# Product brief: hand drill for square-shank bits

**Who and why**
- Joiners, restorers and school workshops that drill small holes without power.
- They already own brace bits and want to turn them faster than a brace does.

**What it is**
- A hand-cranked drill. One hand turns the crank and the other steadies the tool, while palm or chest pushes from behind.

**Volume**
- 400 a year.

**Bits**
- Takes brace bits with a square shank tapering 1:8, 5 to 6 mm across the small end.
- Holds at least 20 mm of the shank's length.
- Bits change without a key. A stuck bit can be driven out with a common tool, without dismantling.

**Performance**
- At least 250 rpm at the bit for 100 crank turns a minute.
- At least 0.6 N·m at the bit with 40 N on the crank knob and 200 N of push.
- When new, the mouth of the bit holder shakes no more than 0.3 mm from side to side.

**Strength**
- Survives 100 N on the crank knob with the bit jammed.
- Survives 200 N of push, also at the edge of the pushing surface.

**Size and handling**
- At most 400 mm long without a bit, to fit a tool tray.
- At most 1.0 kg.
- Pushing surface at least 75 mm across.
- The crank turns all the way round, both ways.
- The knob's circle stays at least 25 mm behind the mouth of the bit holder, to keep knuckles off the work.
- At its knob end, the crank passes the fixed handle with at least 15 mm to spare, so that it doesn't nip a finger.

**Environment and upkeep**
- Dry indoor workshop with wood dust and metal chips.
- Metal bearings can be oiled from a can without dismantling.
- The owner can replace a damaged handle with ordinary hand tools.

The designer's answer:

**1. Speed and torque fix the gearing and the crank**

The speed target needs a ratio of at least 2.5. Torque pulls the other way. With a crank radius of 85 mm and a ratio of 46:15 (3.07), 40 N gives 40 × 85 / 3.07 = 1,110 N·mm before losses. A plain thrust face under 200 N takes about 200 × 7.25 mm × 0.15 = 220 N·mm. Teeth and journals take roughly a tenth more, which leaves about 0.75 N·m.

- A 4:1 ratio would leave about 0.55 N·m, too little.
- A 2:1 ratio gives only 200 rpm.
- A 65 mm crank also falls to about 0.55 N·m.
- A 100 mm crank would bring the knob within 16 mm of the holder's mouth, unless the tool grew longer.

With the bit jammed, 100 N on the knob puts 8.5 N·m on the wheel and 2.8 N·m on the spindle.

**2. One bevel pair, with the wheel on one side**

The crank's axis stands square to the bit's, so I use straight bevel gears of module 1.75. A 31:10 pair would shrink the wheel to about 54 mm, but the pinion's tooth roots would break into its 10 mm bore at their inner ends. With 15 teeth, about 3.7 mm of metal remains there. 46 and 15 share no factor, so wear spreads over all the teeth.

A second pinion could balance the wheel. The jammed tooth force is 8,500 / 36.4 = 233 N, and it lifts the wheel with only about 80 N. A long hub can take that, so one pinion is enough.

Left open, the mesh could be reached from the nose, through a gap of about 7 mm between loop and wheel. A guard folded from 1.5 mm sheet therefore stands on the loop round the pinion, 12 mm high ahead of the wheel and 4 mm high beneath it, where it clears the teeth by 1 mm. The widest way left to the mesh is a hole of about 8 mm behind the pinion, from below. The guard's back wall narrows it to about 6 mm, and the teeth meet 14 mm above the loop's underside, but only about 5 mm past that wall's lower edge. ISO 13857 asks for 10 mm behind a slot this wide, so a lip on the wall must narrow it to 4 mm. Two M3 screws hold the guard.

**3. A closed loop carries the push round the pinion**

The frame is one ductile iron casting: nose, loop, stem, stud boss, bolster and tang. An open bracket on one side would be easier to load, but the push would bend it and tilt the nose bearing. The loop shares 200 N between two legs about 9 mm thick. It is 33.5 mm wide inside and clears the 29 mm pinion by about 2 mm a side.

The pinion can't pass through the nose, so it is a separate piece, dropped into the loop and threaded by the spindle. A 4 mm grooved pin joins them. Jammed, each of its two sheared sections carries 2,770 / 10 = 277 N, or about 23 MPa.

**4. Two bearings keep the bit steady**

The spindle runs at 9.96 mm in the 15 mm long nose bore, and at 7.96 mm in a blind bore behind the loop. If tolerances open the clearance to 0.08 mm, the mouth shakes about 0.26 mm. The nose bearing alone would allow more than 0.7 mm.

A 19 mm collar takes the push on the nose at about 200 / 159 = 1.3 N/mm². A ball thrust bearing would save torque, but it would need protection from dust, and the torque target doesn't call for it. On the pull back, the pinion's hub meets the nose after 0.2 mm.

**5. A plain taper socket holds the bit**

A jaw chuck would hold round shanks, which nobody asked for. The socket is 8.8 mm square at the mouth and narrows 1:8 over 32.5 mm. A 6 mm shank end stops at (8.8 − 6) × 8 = 22 mm, a 5 mm end at 30 mm. Pushing tightens the wedge. A notch opens the socket's inner end from 21 mm to 32.5 mm, so that a screwdriver can be tapped or levered in behind any shank in the range. A notch only 4 mm long would miss shank ends thicker than 5.2 mm.

The longer cut leaves a U of wall at least 3.4 mm thick and about 20 mm round. Jammed, it carries 3 × 2,770 / (20 × 3.4²) = 36 MPa in twist. Even three times that at its sharp corners is well below the 190 MPa or so at which C45 yields in shear. In bending the U is as strong as the 10.5 mm neck behind it.

**6. The wheel turns on a fixed stud**

A shaft turning in the frame would have 16.5 mm of boss to run in. A hub on a stud gets 27 mm, so 0.04 mm of clearance tips the rim only 0.06 mm. The C45 stud is pressed 0.05 mm tight into the boss. Jammed, the knob's force acts 64 mm above the boss: 6,400 / 50 mm³ = 130 MPa in the 8 mm shank, and about 190 MPa with the tooth forces at the worst crank angle.

**7. The crank steps up over the handle**

The arm is 3.42 mm S355 strip. A flat arm would leave about 3 mm between the knob's riveted foot and the handle. Raising its end 17 mm leaves about 20 mm. The worst bending is 100 N along the arm, 51 mm above its flat part. Across the rivet hole that gives 5,100 / 19 mm³ = 270 MPa, and S355 yields at 355 MPa.

One rivet alone would let the arm swing. A fork at its root therefore bears on the wheel's hub, with about 280 N on one horn when jammed.

**8. Wood where hands push and hold**

The cherry handle has a 44 mm grip and an 88 mm pad in one turning. A push of 200 N at the pad's edge bends its 25 mm neck at 8,800 / 1,550 = 6 MPa, and the 12 mm iron tang at 8,800 / 170 = 52 MPa. It is driven onto a knurled tang without a pin, so a mallet removes it. A steel ferrule keeps the wood round the tang from splitting. The walnut knob spins on its own pin, so that it doesn't rub the palm.

**Making 400 a year**

- **Frame and wheel:** sand cast, then machined. The frame parts in the plane of the loop and has draft, and stock on machined faces. The nose's front edge is chamfered 0.5 mm and the frame's other machined edges are broken with a file, since square ones would cut the steadying hand. The wheel's teeth are form-cut, so their gaps keep an even depth.
- **Spindle and pinion:** investment cast in C45. This forms the blind square and the small teeth, and needs only wax dies. Bearing surfaces are turned or reamed. Backlash of 0.4 mm leaves room for cast teeth.
- **Stud, knob pin, ferrule and washers:** turned from bar or tube.
- **Arm:** laser cut, bent, drilled, and milled at the fork.
- **Guard:** laser cut from S235 sheet and folded.
- **Handle and knob:** turned along the grain and varnished.
- **Bought:** M5 × 10 slotted screw and two M3 × 8 slotted screws, all with locking patch, 4 × 10 rivet, 4 × 20 grooved pin.

**Assembly**

1. Press the stud into the frame.
2. Hold the pinion in the loop and slide the spindle through it.
3. With a 0.2 mm feeler between hub and nose, drill both together and drive the pin.
4. Lower the guard over the pinion and screw it to the loop.
5. Rivet the knob pin to the arm, add knob and washer, and peen the end.
6. Rivet the arm to the wheel.
7. Lower the wheel onto the stud; fit washer and screw.
8. Drive the ferrule onto the handle, and the handle onto the tang.

**Check against the brief**

| Target | Verdict |
|---|---|
| Shank held ≥ 20 mm | Met: 22 mm or more, the first 21 mm on all four sides |
| Keyless change | Met: push fit |
| Stuck bit driven out | Met: the notch begins 21 mm from the mouth, ahead of a 6 mm end at 22 mm, and runs past a 5 mm end at 30 mm |
| ≥ 250 rpm | Met: 307 |
| ≥ 0.6 N·m | To be tested; estimate 0.75 |
| Shake ≤ 0.3 mm | Met: 0.26 mm at the loosest fit |
| 100 N, bit jammed | Highest calculated stress 270 MPa, in the arm at its rivet hole, below yield; gear teeth and fork tips to be tested, and the press fit once it is lighter; the stress at the socket's corners is still to be worked out |
| 200 N push | Met by calculation: 52 MPa in the tang, and ductile iron yields at 220 MPa or more |
| Length ≤ 400 mm | Met: 346 mm |
| Mass ≤ 1.0 kg | Met by calculation: about 0.9 kg, of which the guard and its screws are about 11 g |
| Pushing surface ≥ 75 mm | Met: 88 mm |
| Full turn both ways | Met: the arm clears the guard by about 3.5 mm |
| Knob ≥ 25 mm behind mouth | Met: about 31 mm |
| ≥ 15 mm over handle | Met: about 20 mm at the knob end |
| Oiling | Met: 2.5 mm holes at nose, rear bearing and wheel hub |
| Handle renewable | Met: a mallet drives it off and on |
| Dust and chips | Not shown: teeth and oil holes are open, so the drill must be run in both, and covers added if chips get in |

**Weak spots I still have to mend**

- Only the stud's press fit keeps wheel and crank on the frame, so its size needs checking on every lot. At 0.05 mm on 8 mm the elastic pressure would be about 480 MPa, which overstrains the iron boss, so a lighter fit must be worked out before release.
- The guard's back wall still lacks the lip that keeps a fingertip from the mesh.
- Away from the mesh the gears' teeth stay open, and the crank's gap narrows to about 10 mm at the ferrule and to under 4 mm over the guard. The brief asks for 15 mm only at the knob end, but the instructions must place the steadying hand on the thick of the grip, behind the crank's circle. The nip itself stays open: the arm must rise sooner, unless the buyer finds instructions enough.
- Shanks slimmer than 1:8 will rock and may drop out, so the instructions must rule them out.
- The socket's corners are sharp, as the shanks need, with 1.5 mm of wall just behind the mouth's rounded edge. The stress there from a jammed shank is still to be worked out.
- The first pinion castings should be sectioned for voids.

design.py (build123d, millimetres) builds the pieces and their assembly, and ends with product, the parts list, where each made piece names the folder of its shop programs.

FILE: design.py
"""Hand drill with bevel gears and a square taper socket."""
from math import acos, cos, hypot, pi, radians, remainder, sin, tan

from build123d import *


# Stations along the spindle (x) and along the wheel's axis (z), from the point where the two axes cross
MOUTH, NOSE_FRONT, NOSE_BACK, LOOP_CENTRE, SHOULDER = -129, -67, -52, -37, 47
REAR_FACE, REAR_FLOOR = -24, -9  # rear bearing
BOSS_TOP, HUB_FOOT, WEB = 7.5, 9, 14
WHEEL_FACE, HUB_TOP = 19, 36

# Fits
RUNNING, WHEEL_PLAY, SPINDLE_PLAY, STUD_PRESS = 0.04, 0.2, 0.2, 0.05
TENON_FIT, TANG_FIT = 0.2, 0.1  # in wood that is turned kiln-dry, and so swells tighter in use
EDGE = 0.5  # rounding of turned edges, and chamfer of the bores that meet a shoulder

# Straight bevel gears with stub teeth, whose flanks are matched arcs: the pinion's are cast, the wheel's form-cut
MODULE, WHEEL_TEETH, PINION_TEETH, PRESSURE_ANGLE = 1.75, 46, 15, 20
ADDENDUM, BACKLASH, FACE_WIDTH = 0.85 * MODULE, 0.4, 8
FLANK_RADIUS, PINION_ROOT, WHEEL_ROOT = 7.5, (2.2, 0.6), (2.75, 0.3)  # each root's depth and rounding
RATIO = WHEEL_TEETH / PINION_TEETH
CONE_DISTANCE = MODULE / 2 * hypot(WHEEL_TEETH, PINION_TEETH)
TOE = 1 - FACE_WIDTH / CONE_DISTANCE

# Frame; BOLSTER lists the corners of its grooved collar as (x, radius, rounding)
LOOP_OUTSIDE, LOOP_INSIDE, LOOP_THICK, DRAFT, BLEND = 51, 33.5, 9, 2, 2
NOSE_FRONT_D, NOSE_BACK_D, BOLSTER_D = 20, 22.5, 21.5
STEM_D, BOSS_D = 14, 20
TANG_D, TANG_LENGTH, TANG_LEAD = 12, 55, 2  # straight-knurled, so that it can't turn in the wood
STOCK, SEAT_WIDTH, SEAT_CORNER = 1.5, 24, 3.5  # machining stock, and the flats at both ends of the window
OIL_D, OIL_HOLES = 2.5, ((NOSE_FRONT + NOSE_BACK) / 2, (REAR_FACE + REAR_FLOOR) / 2)  # under each of the spindle's bearings
BOLSTER = [(SHOULDER - 10, STEM_D / 2, 4), (SHOULDER - 5.5, BOLSTER_D / 2, 1), (SHOULDER - 3.5, BOLSTER_D / 2 - 0.8, 1), (SHOULDER - 2, BOLSTER_D / 2, 1)]

# Spindle
SOCKET_D, SOCKET_LENGTH, NECK_D, NECK_LENGTH, COLLAR_FRONT_D, COLLAR_BACK_D = 15.5, 36, 10.5, 8.5, 16.5, 19
JOURNAL_D, TAIL_D = 10, 8
SQUARE, SQUARE_DEPTH, SQUARE_TAPER = 8.8, 32.5, 1 / 8  # wedges the 1:8 square taper shank of brace bits, 5 to 6 across its end
NOTCH_WIDTH, NOTCH_FLOOR = 11.5, 1.5  # opens the square's end from ahead of a 6 mm shank's end, to drive a bit out
PINION_HUB_D, PIN_D, PIN_LENGTH, PIN_AT = 17.5, 4, 20, -46.5
PIN_ANGLE, PIN_GROOVE = 30, 0.4  # from the square's flats; the depth of the pin's three grooves

# Wheel and stud
RIM_D, HUB_D, HUB_TOP_D = 78.5, 19, 16.5
HUB_SEAT = 11  # the hub is parallel so far up, for the fork and for a collet
UNDERCUT = [(HUB_D / 2 - 0.45, WHEEL_FACE), (HUB_D / 2 - 0.45, WHEEL_FACE + 0.6), (HUB_D / 2, WHEEL_FACE + 1.1)]  # lets the arm lie flat against the hub
HUB_OIL_AT = WHEEL_FACE + 7
STUD_D, STUD_SHANK_D, STUD_SHANK_LENGTH, STUD_COLLAR_D = 10, 8, 14, 16
RECESS = [(9, HUB_FOOT), (10, WEB, 2), (32.3, WEB, 1)]  # cast into the underside
WASHER_D, WASHER_THICK, WASHER_ROUND = 13, 2, 1.2
SCREW_HEAD_D, SCREW_HEAD_HEIGHT, SLOT_WIDTH, SLOT_DEPTH = 9, 3.4, 1, 2.1
SCREW_D, SCREW_LENGTH, TAP_DRILL, TAP_DRILL_DEPTH, WASHER_BORE = 5, 10, 4.2, 15, 5.3

# Crank
CRANK_RADIUS, ARM_ROOT_WIDTH, ARM_END_WIDTH = 85, 15.5, 11.5
ARM_THICK = 3.42  # 10 gauge sheet
ARM_KNEE, ARM_RISE, ARM_ANGLE, BEND_RADIUS = 40, 17, 32, 6.5
RIVET_AT, RIVET_D, RIVET_SINK_D = 28, 4.1, 6.5  # a 4 mm rivet, as it is when its tail is set and dressed flush
RIVET_HEAD, RIVET_SEAT_D, RIVET_SEAT = (7, 2.4), 7.9, WEB + 0.5  # its round head lies in a spot face under the wheel
FORK_END, FORK_DRAW = 6.5, 0.04  # the fork's horns end square; the rivet draws it so tight against the hub
KNOB_D, KNOB_NECK_D, KNOB_CENTRE, KNOB_LENGTH = 26, 12, 30.5, 43.5
KNOB_WASHER_D, KNOB_WASHER_THICK = 12, 1.5
KNOB_PIN_D, KNOB_BORE, KNOB_PLAY, FOOT_D, TIP_D = 7, 7.5, 0.7, 6, 4
FLANGE_D, FLANGE_THICK = 11, 1.5  # the knob pin stands on it, under the knob's neck
FOOT_HEAD = (9, 1.8)  # across and high
TIP_HEAD = (6, 1.5)  # peened over the washer

# Guard: a strip folded round the mesh, high ahead of the wheel and low beneath it, on two feet screwed to the loop
GUARD_FRONT, GUARD_BACK, GUARD_WIDTH, GUARD_THICK, GUARD_BEND = -44, -25, 43, 1.5, 1
GUARD_HEIGHT, GUARD_LOW, GUARD_ARCH = 12, 4, (21, 5.5)  # the arch clears the pinion's hub
GUARD_FOOT, GUARD_SCREWS = 6, ((-49.5, -15.5), (-49.5, 15.5))
GUARD_SCREW_D, GUARD_SCREW_LENGTH, GUARD_SCREW_BORE = 3, 8, 3.4
GUARD_HEAD_D, GUARD_HEAD_HEIGHT, GUARD_SLOT = 5.5, 2, (0.8, 0.9)

# Handle: corners of the turned outline as (radius, height, rounding)
FERRULE_LENGTH, FERRULE_FRONT_D, FERRULE_BACK_D = 28, 24, 27
TENON_D = 20.5  # less than the bolster, so the ferrule lies between it and the handle's shoulder
TANG_HOLE_DEPTH, TANG_SINK_D = TANG_LENGTH + 3, 12.6
HANDLE_LENGTH = 170
GRIP = [(FERRULE_BACK_D / 2, FERRULE_LENGTH), (15.3, 59, 120), (24.3, 91, 36), (17.5, 105, 20), (8.5, 117.5, 5)]
BEAD = [(22, 119, 0.5), (22.8, 122.5, 8), (21.4, 126, 1), (13, 127.5, 4), (13, 137.5, 6)]
PAD = [(22.8, 139.5, 0.5), (23, 141.5), (27.5, 143, 4), (28, 151.5, 4), (39.5, 154.5, 0.5), (39.7, 156.5), (44, 157.5, 3.5), (44, 168, 6)]
CROWN = (15, HANDLE_LENGTH)  # the pad's back is slightly crowned

CRANK_ANGLE, SLOT_ANGLE, TILT, ROLL, AXIS_HEIGHT = -110.5, -15, 6.15, 32, 21.6

ARM_TOP = WHEEL_FACE + ARM_RISE + ARM_THICK
STUD_TOP = HUB_TOP + WHEEL_PLAY
PIN_SHOULDER = FLANGE_THICK + KNOB_LENGTH + KNOB_PLAY
THRUST_FACE = NOSE_FRONT - MOUTH
SPINDLE_LENGTH = REAR_FLOOR - 2 - MOUTH
BASE = (Align.CENTER, Align.CENTER, Align.MIN)


def outline(corners, plane=Plane.XZ):
    """A closed outline through corners (u, v) or (u, v, rounding)."""
    with BuildSketch(plane) as sketch:
        with BuildLine():
            FilletPolyline(*[c[:2] for c in corners], radius=[c[2] if len(c) == 3 else 0 for c in corners], close=True)
        make_face()
    return sketch.sketch.face()


def heel(teeth, height):
    """(radius, z) on a gear's back cone, so high above the pitch line; the apex is the origin."""
    cone = acos((WHEEL_TEETH + PINION_TEETH - teeth) * MODULE / 2 / CONE_DISTANCE)
    return Vector(CONE_DISTANCE * sin(cone) + height * cos(cone), CONE_DISTANCE * cos(cone) - height * sin(cone))


def tooth_gap(teeth, dedendum, rounding, form_cut=False):
    """One gap, narrowing toward the apex and running out at both ends; a form cutter keeps its depth and its flanks' radius."""
    pitch = heel(teeth, 0)
    ray = Vector(pitch.X, 0, pitch.Y)
    with BuildPart() as gap:
        for share in (TOE - 0.06, 1.03):
            size, radius = 1 if form_cut else share, share * CONE_DISTANCE * pitch.X / pitch.Y
            half = (pi * MODULE * share + BACKLASH) / 4 / radius
            flank, lean = size * FLANK_RADIUS, radians(PRESSURE_ANGLE) + half
            across, up = radius * sin(half) + flank * cos(lean), radius * (cos(half) - 1) - flank * sin(lean)
            with BuildSketch(Plane(ray * share, x_dir=(0, -1, 0), z_dir=ray)) as section:
                with Locations((0, -size * dedendum)):
                    Rectangle(2 * across, size * dedendum + 1.15 * share * ADDENDUM, align=(Align.CENTER, Align.MIN))
                with Locations((-across, up), (across, up)):
                    Circle(flank, mode=Mode.SUBTRACT)
                fillet(section.vertices().group_by(Axis.Y)[0], size * rounding)
        loft()
    return gap.part


def frame_casting():
    """Loop, nose, stem, stud boss and bolster, with stock on the faces that are machined."""
    outer, half, stem, boss = LOOP_OUTSIDE / 2, LOOP_THICK / 2, STEM_D / 2, BOSS_D / 2
    front, back, end, top = NOSE_FRONT - STOCK, NOSE_BACK + STOCK, SHOULDER + STOCK, BOSS_TOP + STOCK
    with BuildPart() as casting:
        revolve(outline([(0, half), (outer - 1.6, half, 1), (outer + 0.3, 0, 6), (outer - 1.6, -half, 1), (0, -half)],
                        Plane.XZ.shift_origin((LOOP_CENTRE, 0, 0))), Axis((LOOP_CENTRE, 0, 0), (0, 0, 1)))
        revolve(outline([(front - 0.5, 0), (front, NOSE_FRONT_D / 2), (back + 4, NOSE_BACK_D / 2, 10), (REAR_FACE - 4, stem, 10), *BOLSTER,
                         (end, BOLSTER_D / 2), (end + 0.5, 0)]), Axis.X)
        fillet(casting.edges(Select.NEW), BLEND)
        revolve(outline([(0, -top), (boss - 0.5, -top, 1.5), (boss + 0.1, 0, 20), (boss - 0.5, top), (0, top)], Plane.YZ), Axis.Z)
        fillet(casting.edges(Select.NEW), BLEND)
        with BuildSketch() as window:
            with Locations((LOOP_CENTRE, 0)):
                Circle(LOOP_INSIDE / 2)
            with Locations((back, 0)):
                Rectangle(REAR_FACE - STOCK - back, LOOP_OUTSIDE, align=(Align.MIN, Align.CENTER), mode=Mode.INTERSECT)
            fillet(window.vertices(), 2 * BLEND)
        extrude(amount=NOSE_BACK_D / 2 + 1, both=True, taper=-DRAFT, mode=Mode.SUBTRACT)
    return casting.part


def make_frame():
    with BuildPart() as frame:
        add(frame_casting())
        split(bisect_by=Plane.YZ.offset(NOSE_FRONT))
        split(bisect_by=Plane.YZ.offset(SHOULDER), keep=Keep.BOTTOM)
        chamfer(frame.faces().sort_by(Axis.X)[0].edges(), EDGE)
        with Locations((0, 0, BOSS_TOP)):
            Cylinder(BOSS_D / 2 + BLEND, 2 * STOCK, align=BASE, mode=Mode.SUBTRACT)
        with BuildSketch(Plane.XY.shift_origin((NOSE_BACK, 0, 0))):
            RectangleRounded(REAR_FACE - NOSE_BACK, SEAT_WIDTH, SEAT_CORNER, align=(Align.MIN, Align.CENTER))
        extrude(amount=NOSE_BACK_D, both=True, mode=Mode.SUBTRACT)
        with BuildSketch(Plane.YZ.offset(SHOULDER)):
            Circle(TANG_D / 2)
        extrude(amount=TANG_LENGTH)
        tip = frame.faces().sort_by(Axis.X)[-1]
        chamfer(tip.edges(), TANG_LEAD / 2, TANG_LEAD, reference=tip)
        with Locations(Plane.ZY.offset(-NOSE_FRONT)):
            CounterSinkHole(JOURNAL_D / 2, JOURNAL_D / 2 + EDGE, LOOP_CENTRE - NOSE_FRONT, 90)
            Hole(TAIL_D / 2, REAR_FLOOR - NOSE_FRONT)
        with Locations((0, 0, BOSS_TOP)):
            CounterSinkHole(STUD_SHANK_D / 2, STUD_SHANK_D / 2 + EDGE, counter_sink_angle=90)
        with Locations(*[Pos(x, 0, 0) * Rot(180, 0, 0) for x in OIL_HOLES]):
            Cylinder(OIL_D / 2, NOSE_BACK_D, align=BASE, mode=Mode.SUBTRACT)
        with Locations(*[(x, y, LOOP_THICK / 2) for x, y in GUARD_SCREWS]):
            Hole(GUARD_SCREW_D / 2)
    return frame.part


def socket_room(start=0):
    """The square taper, from that depth on, and the notch across its end."""
    with BuildPart() as square:
        for depth in (start, SQUARE_DEPTH):
            with BuildSketch(Plane.XY.offset(depth)):
                Rectangle(SQUARE - depth * SQUARE_TAPER, SQUARE - depth * SQUARE_TAPER)
        loft()
    with BuildPart() as notch:
        with Locations((NOTCH_FLOOR, 0, SQUARE_DEPTH)):
            Box(SOCKET_D, 2 * SOCKET_D, NOTCH_WIDTH, align=(Align.MIN, Align.CENTER, Align.MAX))
    return square.part, notch.part


def make_spindle():
    journal, tail = (JOURNAL_D - RUNNING) / 2, (TAIL_D - RUNNING) / 2
    collar, step = SOCKET_LENGTH + NECK_LENGTH, REAR_FACE - 3 - MOUTH
    with BuildPart() as spindle:
        revolve(outline([(0, 0), (SOCKET_D / 2, 0, EDGE), (SOCKET_D / 2, SOCKET_LENGTH, EDGE), (NECK_D / 2, SOCKET_LENGTH), (NECK_D / 2, collar),
                         (COLLAR_FRONT_D / 2, collar, EDGE), (COLLAR_BACK_D / 2, THRUST_FACE, EDGE), (journal, THRUST_FACE), (journal, step - 1),
                         (tail, step), (tail, SPINDLE_LENGTH, EDGE), (0, SPINDLE_LENGTH)]), Axis.Z)
        add(socket_room(), mode=Mode.SUBTRACT)
        with Locations(Pos(0, 0, PIN_AT - MOUTH) * Rot(0, 0, -PIN_ANGLE) * Rot(0, 90, 0)):
            Hole(PIN_D / 2)
    return spindle.part


def pinion_blank(bore=JOURNAL_D, stock=0):
    tip, hub = heel(PINION_TEETH, ADDENDUM), PINION_HUB_D / 2 + stock
    toe, foot, end = tip * TOE, tip.Y + (tip.X - hub) / RATIO, -NOSE_BACK - SPINDLE_PLAY + stock
    with BuildPart() as blank:
        revolve(outline([(bore / 2, toe.Y), (toe.X, toe.Y), (tip.X, tip.Y), (hub, foot, 1), (hub, end, EDGE), (bore / 2, end)]), Axis.Z)
    return blank.part


def toothed_pinion(blank):
    gap = tooth_gap(PINION_TEETH, *PINION_ROOT)
    with BuildPart() as pinion:
        add(blank)
        with PolarLocations(0, PINION_TEETH, start_angle=180 / PINION_TEETH):
            add(gap, mode=Mode.SUBTRACT)
    return pinion.part


def make_pinion():
    with BuildPart() as pinion:
        add(toothed_pinion(pinion_blank()))
        with Locations(Plane.YZ.shift_origin((0, 0, -PIN_AT))):
            Hole(PIN_D / 2)
    return pinion.part


def wheel_blank():
    tip, root = heel(WHEEL_TEETH, ADDENDUM), heel(WHEEL_TEETH, -3)
    toe, rim, bore = tip * TOE, RIM_D / 2, STUD_D / 2
    with BuildPart() as blank:
        revolve(outline([(bore, HUB_FOOT + EDGE), (bore + EDGE, HUB_FOOT), *RECESS, (toe.X, toe.Y),
                         (tip.X, tip.Y), (rim, root.Y), (rim, WHEEL_FACE, EDGE), *UNDERCUT, (HUB_D / 2, WHEEL_FACE + HUB_SEAT, 10),
                         (HUB_TOP_D / 2, HUB_TOP, EDGE), (bore, HUB_TOP)]), Axis.Z)
    return blank.part


def make_wheel():
    gap = tooth_gap(WHEEL_TEETH, *WHEEL_ROOT, form_cut=True)
    with BuildPart() as wheel:
        add(wheel_blank())
        with PolarLocations(0, WHEEL_TEETH):
            add(gap, mode=Mode.SUBTRACT)
        with Locations(Plane((RIVET_AT, 0, WEB), z_dir=(0, 0, -1))):
            CounterBoreHole(RIVET_D / 2, RIVET_SEAT_D / 2, RIVET_SEAT - WEB)
        with Locations(Pos(0, 0, HUB_OIL_AT) * Rot(-90, 0, 0)):
            Cylinder(OIL_D / 2, HUB_D, align=BASE, mode=Mode.SUBTRACT)
    return wheel.part


def make_stud():
    shank, journal, collar = (STUD_SHANK_D + STUD_PRESS) / 2, (STUD_D - RUNNING) / 2, HUB_FOOT - BOSS_TOP
    top = STUD_TOP - BOSS_TOP
    with BuildPart() as stud:
        revolve(outline([(0, -STUD_SHANK_LENGTH), (shank - EDGE, -STUD_SHANK_LENGTH), (shank, 1 - STUD_SHANK_LENGTH), (shank, 0), (STUD_COLLAR_D / 2, 0),
                         (STUD_COLLAR_D / 2, collar), (journal, collar), (journal, top, EDGE), (0, top)]), Axis.Z)
        with Locations((0, 0, top)):
            Hole(SCREW_D / 2, SCREW_LENGTH)
            Hole(TAP_DRILL / 2, TAP_DRILL_DEPTH)
    return stud.part


def make_wheel_washer():
    with BuildPart() as washer:
        Cylinder(WASHER_D / 2, WASHER_THICK, align=BASE)
        fillet(washer.edges().sort_by(Axis.Z)[-1], WASHER_ROUND)
        Hole(WASHER_BORE / 2)
    return washer.part


def make_screw():
    with BuildPart() as screw:
        with BuildSketch(Plane.XZ):
            with BuildLine():
                Polyline((0, SCREW_HEAD_HEIGHT), (0, -SCREW_LENGTH), (SCREW_D / 2, -SCREW_LENGTH), (SCREW_D / 2, 0), (SCREW_HEAD_D / 2, 0))
                TangentArc((0, SCREW_HEAD_HEIGHT), (SCREW_HEAD_D / 2, 0), tangent=(1, 0))
            make_face()
        revolve(axis=Axis.Z)
        with Locations((0, 0, SCREW_HEAD_HEIGHT)):
            Box(SCREW_HEAD_D, SLOT_WIDTH, 2 * SLOT_DEPTH, mode=Mode.SUBTRACT)
    return screw.part


def arm_plan(length, stock=0):
    """The arm seen from above: a taper with a round end, its root forked round the hub."""
    with BuildSketch() as plan:
        Polygon((FORK_END, -ARM_ROOT_WIDTH / 2), (length, -ARM_END_WIDTH / 2), (length, ARM_END_WIDTH / 2), (FORK_END, ARM_ROOT_WIDTH / 2), align=None)
        with Locations((length, 0)):
            Circle(ARM_END_WIDTH / 2)
        with Locations((-FORK_DRAW, 0)):
            Circle(HUB_D / 2 - stock, mode=Mode.SUBTRACT)
    return plan.face()


def make_arm():
    run, inside, outside = ARM_RISE / tan(radians(ARM_ANGLE)), BEND_RADIUS, BEND_RADIUS + ARM_THICK
    shift, end, top = ARM_THICK * tan(radians(ARM_ANGLE / 2)), CRANK_RADIUS + ARM_END_WIDTH, ARM_RISE + ARM_THICK
    side = outline([(0, 0), (ARM_KNEE, 0, outside), (ARM_KNEE + run, ARM_RISE, inside), (end, ARM_RISE), (end, top),
                    (ARM_KNEE + run - shift, top, outside), (ARM_KNEE - shift, ARM_THICK, inside), (0, ARM_THICK)])
    plan = arm_plan(CRANK_RADIUS)
    with BuildPart() as arm:
        extrude(side, ARM_ROOT_WIDTH, both=True)
        extrude(plan, top, dir=(0, 0, 1), mode=Mode.INTERSECT)
        with Locations((RIVET_AT, 0, ARM_THICK)):
            CounterSinkHole(RIVET_D / 2, RIVET_SINK_D / 2, counter_sink_angle=90)
        with Locations((CRANK_RADIUS, 0, top)):
            Hole(FOOT_D / 2)
    return arm.part


def make_rivet():
    shank, sink, grip = RIVET_D / 2, RIVET_SINK_D / 2, WHEEL_FACE + ARM_THICK - RIVET_SEAT
    with BuildPart() as rivet:
        with BuildSketch(Plane.XZ):
            with BuildLine():
                Polyline((RIVET_HEAD[0] / 2, 0), (shank, 0), (shank, grip - sink + shank), (sink, grip), (0, grip), (0, -RIVET_HEAD[1]))
                TangentArc((0, -RIVET_HEAD[1]), (RIVET_HEAD[0] / 2, 0), tangent=(1, 0))
            make_face()
        revolve(axis=Axis.Z)
    return rivet.part


def make_knob_pin():
    top = PIN_SHOULDER + KNOB_WASHER_THICK
    with BuildPart() as pin:
        revolve(outline([(0, -ARM_THICK - FOOT_HEAD[1]), (FOOT_HEAD[0] / 2, -ARM_THICK - FOOT_HEAD[1], 1.4), (FOOT_HEAD[0] / 2, -ARM_THICK), (FOOT_D / 2, -ARM_THICK),
                         (FOOT_D / 2, 0), (FLANGE_D / 2, 0), (FLANGE_D / 2, FLANGE_THICK), (KNOB_PIN_D / 2, FLANGE_THICK),
                         (KNOB_PIN_D / 2, PIN_SHOULDER), (TIP_D / 2, PIN_SHOULDER), (TIP_D / 2, top),
                         (TIP_HEAD[0] / 2, top), (TIP_HEAD[0] / 2, top + TIP_HEAD[1], 1.4), (0, top + TIP_HEAD[1])]), Axis.Z)
    return pin.part


def make_knob():
    with BuildPart() as knob:
        with BuildSketch(Plane.XZ) as half:
            with Locations((0, KNOB_CENTRE)):
                Circle(KNOB_D / 2)
            Rectangle(KNOB_NECK_D, KNOB_LENGTH, align=(Align.CENTER, Align.MIN))
            split(bisect_by=Plane.YZ)
            for height, radius in ((KNOB_CENTRE - KNOB_D / 2, 5), (0, 0.8)):
                fillet(half.vertices().sort_by_distance((KNOB_NECK_D / 2, height, 0))[0], radius)
        revolve(axis=Axis.Z)
        Hole(KNOB_BORE / 2)
    return knob.part

def make_knob_washer():
    with BuildPart() as washer:
        Cylinder(KNOB_WASHER_D / 2, KNOB_WASHER_THICK, align=BASE)
        fillet(washer.edges().sort_by(Axis.Z)[-1], EDGE)
        Hole(TIP_D / 2)
    return washer.part


def make_handle():
    tenon = (TENON_D + TENON_FIT) / 2
    with BuildPart() as handle:
        revolve(outline([(0, 0), (tenon - EDGE, 0), (tenon, 1.5), (tenon, FERRULE_LENGTH), *GRIP, *BEAD, *PAD, CROWN, (0, HANDLE_LENGTH)]), Axis.Z)
        with Locations(Rot(180, 0, 0)):
            CounterSinkHole((TANG_D - TANG_FIT) / 2, TANG_SINK_D / 2, TANG_HOLE_DEPTH, 90)
    return handle.part


def make_ferrule():
    bore, back = TENON_D / 2, FERRULE_BACK_D / 2
    with BuildPart() as ferrule:
        revolve(outline([(bore, 0), (FERRULE_FRONT_D / 2, 0, 0.2), (back - 0.3, FERRULE_LENGTH / 2, 200), (back, FERRULE_LENGTH, 0.3),
                         (bore + EDGE, FERRULE_LENGTH), (bore, FERRULE_LENGTH - 1)]), Axis.Z)
    return ferrule.part


def make_guard():
    """The folded strip, with its height measured from the loop's top."""
    length, inside, fold = GUARD_BACK - GUARD_FRONT, GUARD_FRONT + GUARD_THICK, GUARD_BEND + GUARD_THICK
    toe = GUARD_SCREWS[0][0] - GUARD_FOOT / 2
    with BuildPart() as guard:
        with BuildSketch():
            with Locations((GUARD_FRONT + length / 2, 0)):
                RectangleRounded(length, GUARD_WIDTH, fold)
                RectangleRounded(length - 2 * GUARD_THICK, GUARD_WIDTH - 2 * GUARD_THICK, GUARD_BEND, mode=Mode.SUBTRACT)
        extrude(amount=GUARD_HEIGHT)
        with Locations((LOOP_CENTRE, 0, GUARD_LOW)):
            Box(length, 2 * GUARD_WIDTH, GUARD_HEIGHT, align=(Align.MIN, Align.CENTER, Align.MIN), mode=Mode.SUBTRACT)
        with Locations((GUARD_FRONT, 0, 0)):
            Box(2 * fold + 1, 2 * GUARD_WIDTH, fold, align=BASE, mode=Mode.SUBTRACT)
            Box(2 * fold + 1, GUARD_ARCH[0], GUARD_ARCH[1], align=BASE, mode=Mode.SUBTRACT)
        with Locations((GUARD_BACK, 0, 0)):  # the strip's ends meet here
            Box(2 * fold, 1, GUARD_HEIGHT, align=BASE, mode=Mode.SUBTRACT)
        for _, y in GUARD_SCREWS:
            extrude(outline([(toe, 0), (inside, 0, fold), (inside, 2 * fold), (GUARD_FRONT, 2 * fold), (GUARD_FRONT, GUARD_THICK, GUARD_BEND),
                             (toe, GUARD_THICK)], Plane.XZ.offset(y)), GUARD_FOOT / 2, both=True)
        fillet(guard.edges().filter_by(Axis.Z).group_by(Axis.X)[0], GUARD_FOOT / 2 - 0.5)
        with Locations(*[(x, y, GUARD_THICK) for x, y in GUARD_SCREWS]):
            Hole(GUARD_SCREW_BORE / 2)
    return guard.part


def make_guard_screw():
    with BuildPart() as screw:
        Cylinder(GUARD_SCREW_D / 2, GUARD_SCREW_LENGTH, align=(Align.CENTER, Align.CENTER, Align.MAX))
        Cylinder(GUARD_HEAD_D / 2, GUARD_HEAD_HEIGHT, align=BASE)
        with Locations((0, 0, GUARD_HEAD_HEIGHT)):
            Box(GUARD_HEAD_D, GUARD_SLOT[0], 2 * GUARD_SLOT[1], mode=Mode.SUBTRACT)
    return screw.part


def make_pinion_pin():
    with BuildPart() as pin:
        Cylinder(PIN_D / 2, PIN_LENGTH, align=BASE)
        chamfer(pin.edges().filter_by(GeomType.CIRCLE), EDGE)
        with PolarLocations(PIN_D / 2, 3):
            Cylinder(PIN_GROOVE, PIN_LENGTH, align=BASE, mode=Mode.SUBTRACT)
    return pin.part


if __name__ == "__main__":
    pose = Pos(0, 0, AXIS_HEIGHT) * Rot(0, -TILT, 0) * Rot(ROLL, 0, 0)
    crank = pose * Rot(0, 0, CRANK_ANGLE)
    knob = crank * Pos(CRANK_RADIUS, 0, ARM_TOP)
    spindle = pose * Rot(remainder((CRANK_ANGLE - 180) * RATIO, 360 / PINION_TEETH), 0, 0)
    grip = pose * Pos(SHOULDER, 0, 0) * Rot(0, 90, 0)

    assembly = Compound(children=[
        pose * make_frame(),  # Frame-1
        pose * Pos(0, 0, BOSS_TOP) * make_stud(),  # Wheel stud-1
        pose * Pos(0, 0, STUD_TOP) * make_wheel_washer(),  # Wheel washer-1
        pose * Pos(0, 0, STUD_TOP + WASHER_THICK) * Rot(0, 0, SLOT_ANGLE) * make_screw(),  # Wheel screw-1
        grip * make_handle(),  # Handle-1
        grip * make_ferrule(),  # Ferrule-1
        spindle * Pos(MOUTH, 0, 0) * Rot(0, 90, 0) * Rot(0, 0, PIN_ANGLE) * make_spindle(),  # Spindle-1
        spindle * Rot(0, -90, 0) * make_pinion(),  # Pinion-1
        spindle * Pos(PIN_AT, 0, -PIN_LENGTH / 2) * make_pinion_pin(),  # Pinion pin-1
        pose * Pos(0, 0, LOOP_THICK / 2) * make_guard(),  # Guard-1
        pose * Pos(*GUARD_SCREWS[0], LOOP_THICK / 2 + GUARD_THICK) * make_guard_screw(),  # Guard screw-1
        pose * Pos(*GUARD_SCREWS[1], LOOP_THICK / 2 + GUARD_THICK) * make_guard_screw(),  # Guard screw-2
        crank * make_wheel(),  # Wheel-1
        crank * Pos(0, 0, WHEEL_FACE) * make_arm(),  # Crank arm-1
        crank * Pos(RIVET_AT, 0, RIVET_SEAT) * make_rivet(),  # Crank rivet-1
        knob * make_knob_pin(),  # Knob pin-1
        knob * Pos(0, 0, FLANGE_THICK + KNOB_PLAY / 2) * make_knob(),  # Knob-1
        knob * Pos(0, 0, PIN_SHOULDER) * make_knob_washer(),  # Knob washer-1
    ])

    def at(x, y, z, place=pose):
        return list((place * Pos(x, y, z)).position)

    def way(x, y, z, place=pose):
        return list((place * Pos(x, y, z)).position - place.position)

    UP, DOWN, FORWARD, BACKWARD = way(0, 0, 1), way(0, 0, -1), way(-1, 0, 0), way(1, 0, 0)
    product = {
        "name": "Hand drill",
        "yearly": 400,
        "pieces": {
            "Frame": {"folder": "frame", "material": "ductile iron", "finish": "cast iron"},
            "Wheel": {"folder": "wheel", "material": "cast iron", "finish": "cast iron"},
            "Wheel stud": {"folder": "wheel_stud", "material": "steel C45", "finish": "steel"},
            "Wheel washer": {"folder": "wheel_washer", "material": "free-cutting steel 11SMnPb30", "finish": "steel"},
            "Wheel screw": {"bought": "slotted round head screw M5 x 10 (JIS B 1101) with a locking patch", "material": "steel", "finish": "steel", "grams": 2.5,
                            "threads": [{"male": True, "d": SCREW_D, "pitch": 0.8, "from": [0, 0, 0], "to": [0, 0, -SCREW_LENGTH]}]},
            "Handle": {"folder": "handle", "material": "cherry", "finish": "cherry"},
            "Ferrule": {"folder": "ferrule", "material": "mild steel S235", "finish": "steel"},
            "Spindle": {"folder": "spindle", "material": "steel C45", "finish": "blackened steel"},
            "Pinion": {"folder": "pinion", "material": "steel C45", "finish": "blackened steel"},
            "Pinion pin": {"bought": "grooved pin 4 x 20, steel, ISO 8740", "material": "steel", "finish": "steel", "grams": 1.9},
            "Guard": {"folder": "guard", "material": "mild steel S235", "finish": "dark grey steel"},
            "Guard screw": {"bought": "slotted cheese head screw M3 x 8 (ISO 1207) with a locking patch", "material": "steel", "finish": "steel", "grams": 0.7,
                            "threads": [{"male": True, "d": GUARD_SCREW_D, "pitch": 0.5, "from": [0, 0, 0], "to": [0, 0, -GUARD_SCREW_LENGTH]}]},
            "Crank arm": {"folder": "crank_arm", "material": "structural steel S355", "finish": "dark grey steel"},
            "Crank rivet": {"bought": "round head solid rivet 4 x 10 (DIN 660)", "material": "mild steel", "finish": "dark grey steel",
                            "grams": 1.4, "set": True},
            "Knob pin": {"folder": "knob_pin", "material": "structural steel S355", "finish": "steel", "set": True},
            "Knob": {"folder": "knob", "material": "walnut", "finish": "walnut"},
            "Knob washer": {"folder": "knob_washer", "material": "phosphor bronze", "finish": "bronze"},
        },
        "bodies": {
            "frame": ["Frame-1", "Wheel stud-1", "Wheel washer-1", "Wheel screw-1", "Handle-1", "Ferrule-1", "Guard-1", "Guard screw-1", "Guard screw-2"],
            "wheel": ["Wheel-1", "Crank arm-1", "Crank rivet-1", "Knob pin-1", "Knob washer-1"],
            "knob": ["Knob-1"],
            "spindle": ["Spindle-1", "Pinion-1", "Pinion pin-1"],
        },
        "joins": [
            ["Wheel stud-1", "Frame-1", "press"], ["Frame-1", "Handle-1", "press"], ["Ferrule-1", "Handle-1", "press"],
            ["Pinion pin-1", "Pinion-1", "press"], ["Pinion pin-1", "Spindle-1", "press"],
            ["Crank rivet-1", "Crank arm-1", "stake"], ["Crank rivet-1", "Wheel-1", "stake"],
            ["Knob pin-1", "Crank arm-1", "stake"], ["Knob pin-1", "Knob washer-1", "stake"],
        ],
        "joints": [
            {"name": "crank", "type": "hinge", "on": "frame", "moves": "wheel", "at": at(0, 0, WHEEL_FACE), "axis": UP, "holds_by": "hand"},
            {"name": "knob", "type": "hinge", "on": "wheel", "moves": "knob", "at": at(0, 0, KNOB_CENTRE, knob), "axis": UP},
            {"name": "spindle", "type": "hinge", "on": "frame", "moves": "spindle", "at": at(NOSE_BACK, 0, 0), "axis": BACKWARD},
        ],
        "couples": [{"follows": "spindle", "drive": "crank", "ratio": RATIO, "between": ["Pinion-1", "Wheel-1"]}],
        "order": [
            {"put": ["Frame-1"]},
            {"put": ["Wheel stud-1"], "from": UP, "travel": 20},
            {"put": ["Pinion-1"], "from": UP, "travel": 35},
            {"put": ["Spindle-1"], "from": FORWARD, "travel": 65},
            # Hub and spindle are cross-drilled together here, over a feeler that sets the end play
            {"put": ["Pinion pin-1"], "from": way(0, 0, 1, spindle), "travel": 25},
            {"put": ["Guard-1"], "from": UP, "travel": 25},
            {"put": ["Guard screw-1"], "from": UP, "travel": 15},
            {"put": ["Guard screw-2"], "from": UP, "travel": 15},
            {"group": "crank", "steps": [
                {"put": ["Crank arm-1"]},
                {"put": ["Knob pin-1"], "from": UP, "travel": 15},
                {"put": ["Knob-1"], "from": UP, "travel": 50},
                {"put": ["Knob washer-1"], "from": UP, "travel": 10},
                {"put": ["Wheel-1"], "from": DOWN, "travel": 25},
                {"put": ["Crank rivet-1"], "from": DOWN, "travel": 15}]},
            {"put": ["@crank"], "from": UP, "travel": 35},
            {"put": ["Wheel washer-1"], "from": UP, "travel": 10},
            {"put": ["Wheel screw-1"], "from": UP, "travel": 15},
            {"group": "handle", "steps": [{"put": ["Handle-1"]}, {"put": ["Ferrule-1"], "from": FORWARD, "travel": 35}]},
            {"put": ["@handle"], "from": BACKWARD, "travel": 60},
        ],
        "show": [{"move": {"crank": -1080, "knob": 1080}, "seconds": 4.5, "steady": True}, {"move": {"crank": -720, "knob": 720}, "seconds": 1.5}],
        "stands": False,  # held in the hands
        "spec": {
            "size": [346, None, None],
            "grams": 900,
            # N mm at the bit for 40 N on the knob, after the mesh, the journals and the collar under 200 N of feed have taken their share
            "work": [{"drive": "crank", "by": "hand", "out": "spindle", "travel": 360 * RATIO, "newtons": 750}],
            "loads": [{"joint": "crank", "newtons": 100},  # a hand's full force against a jammed bit
                      {"on": "Handle-1", "newtons": 200, "way": FORWARD, "at": at(SHOULDER + HANDLE_LENGTH, 0, 0)}],
        },
    }
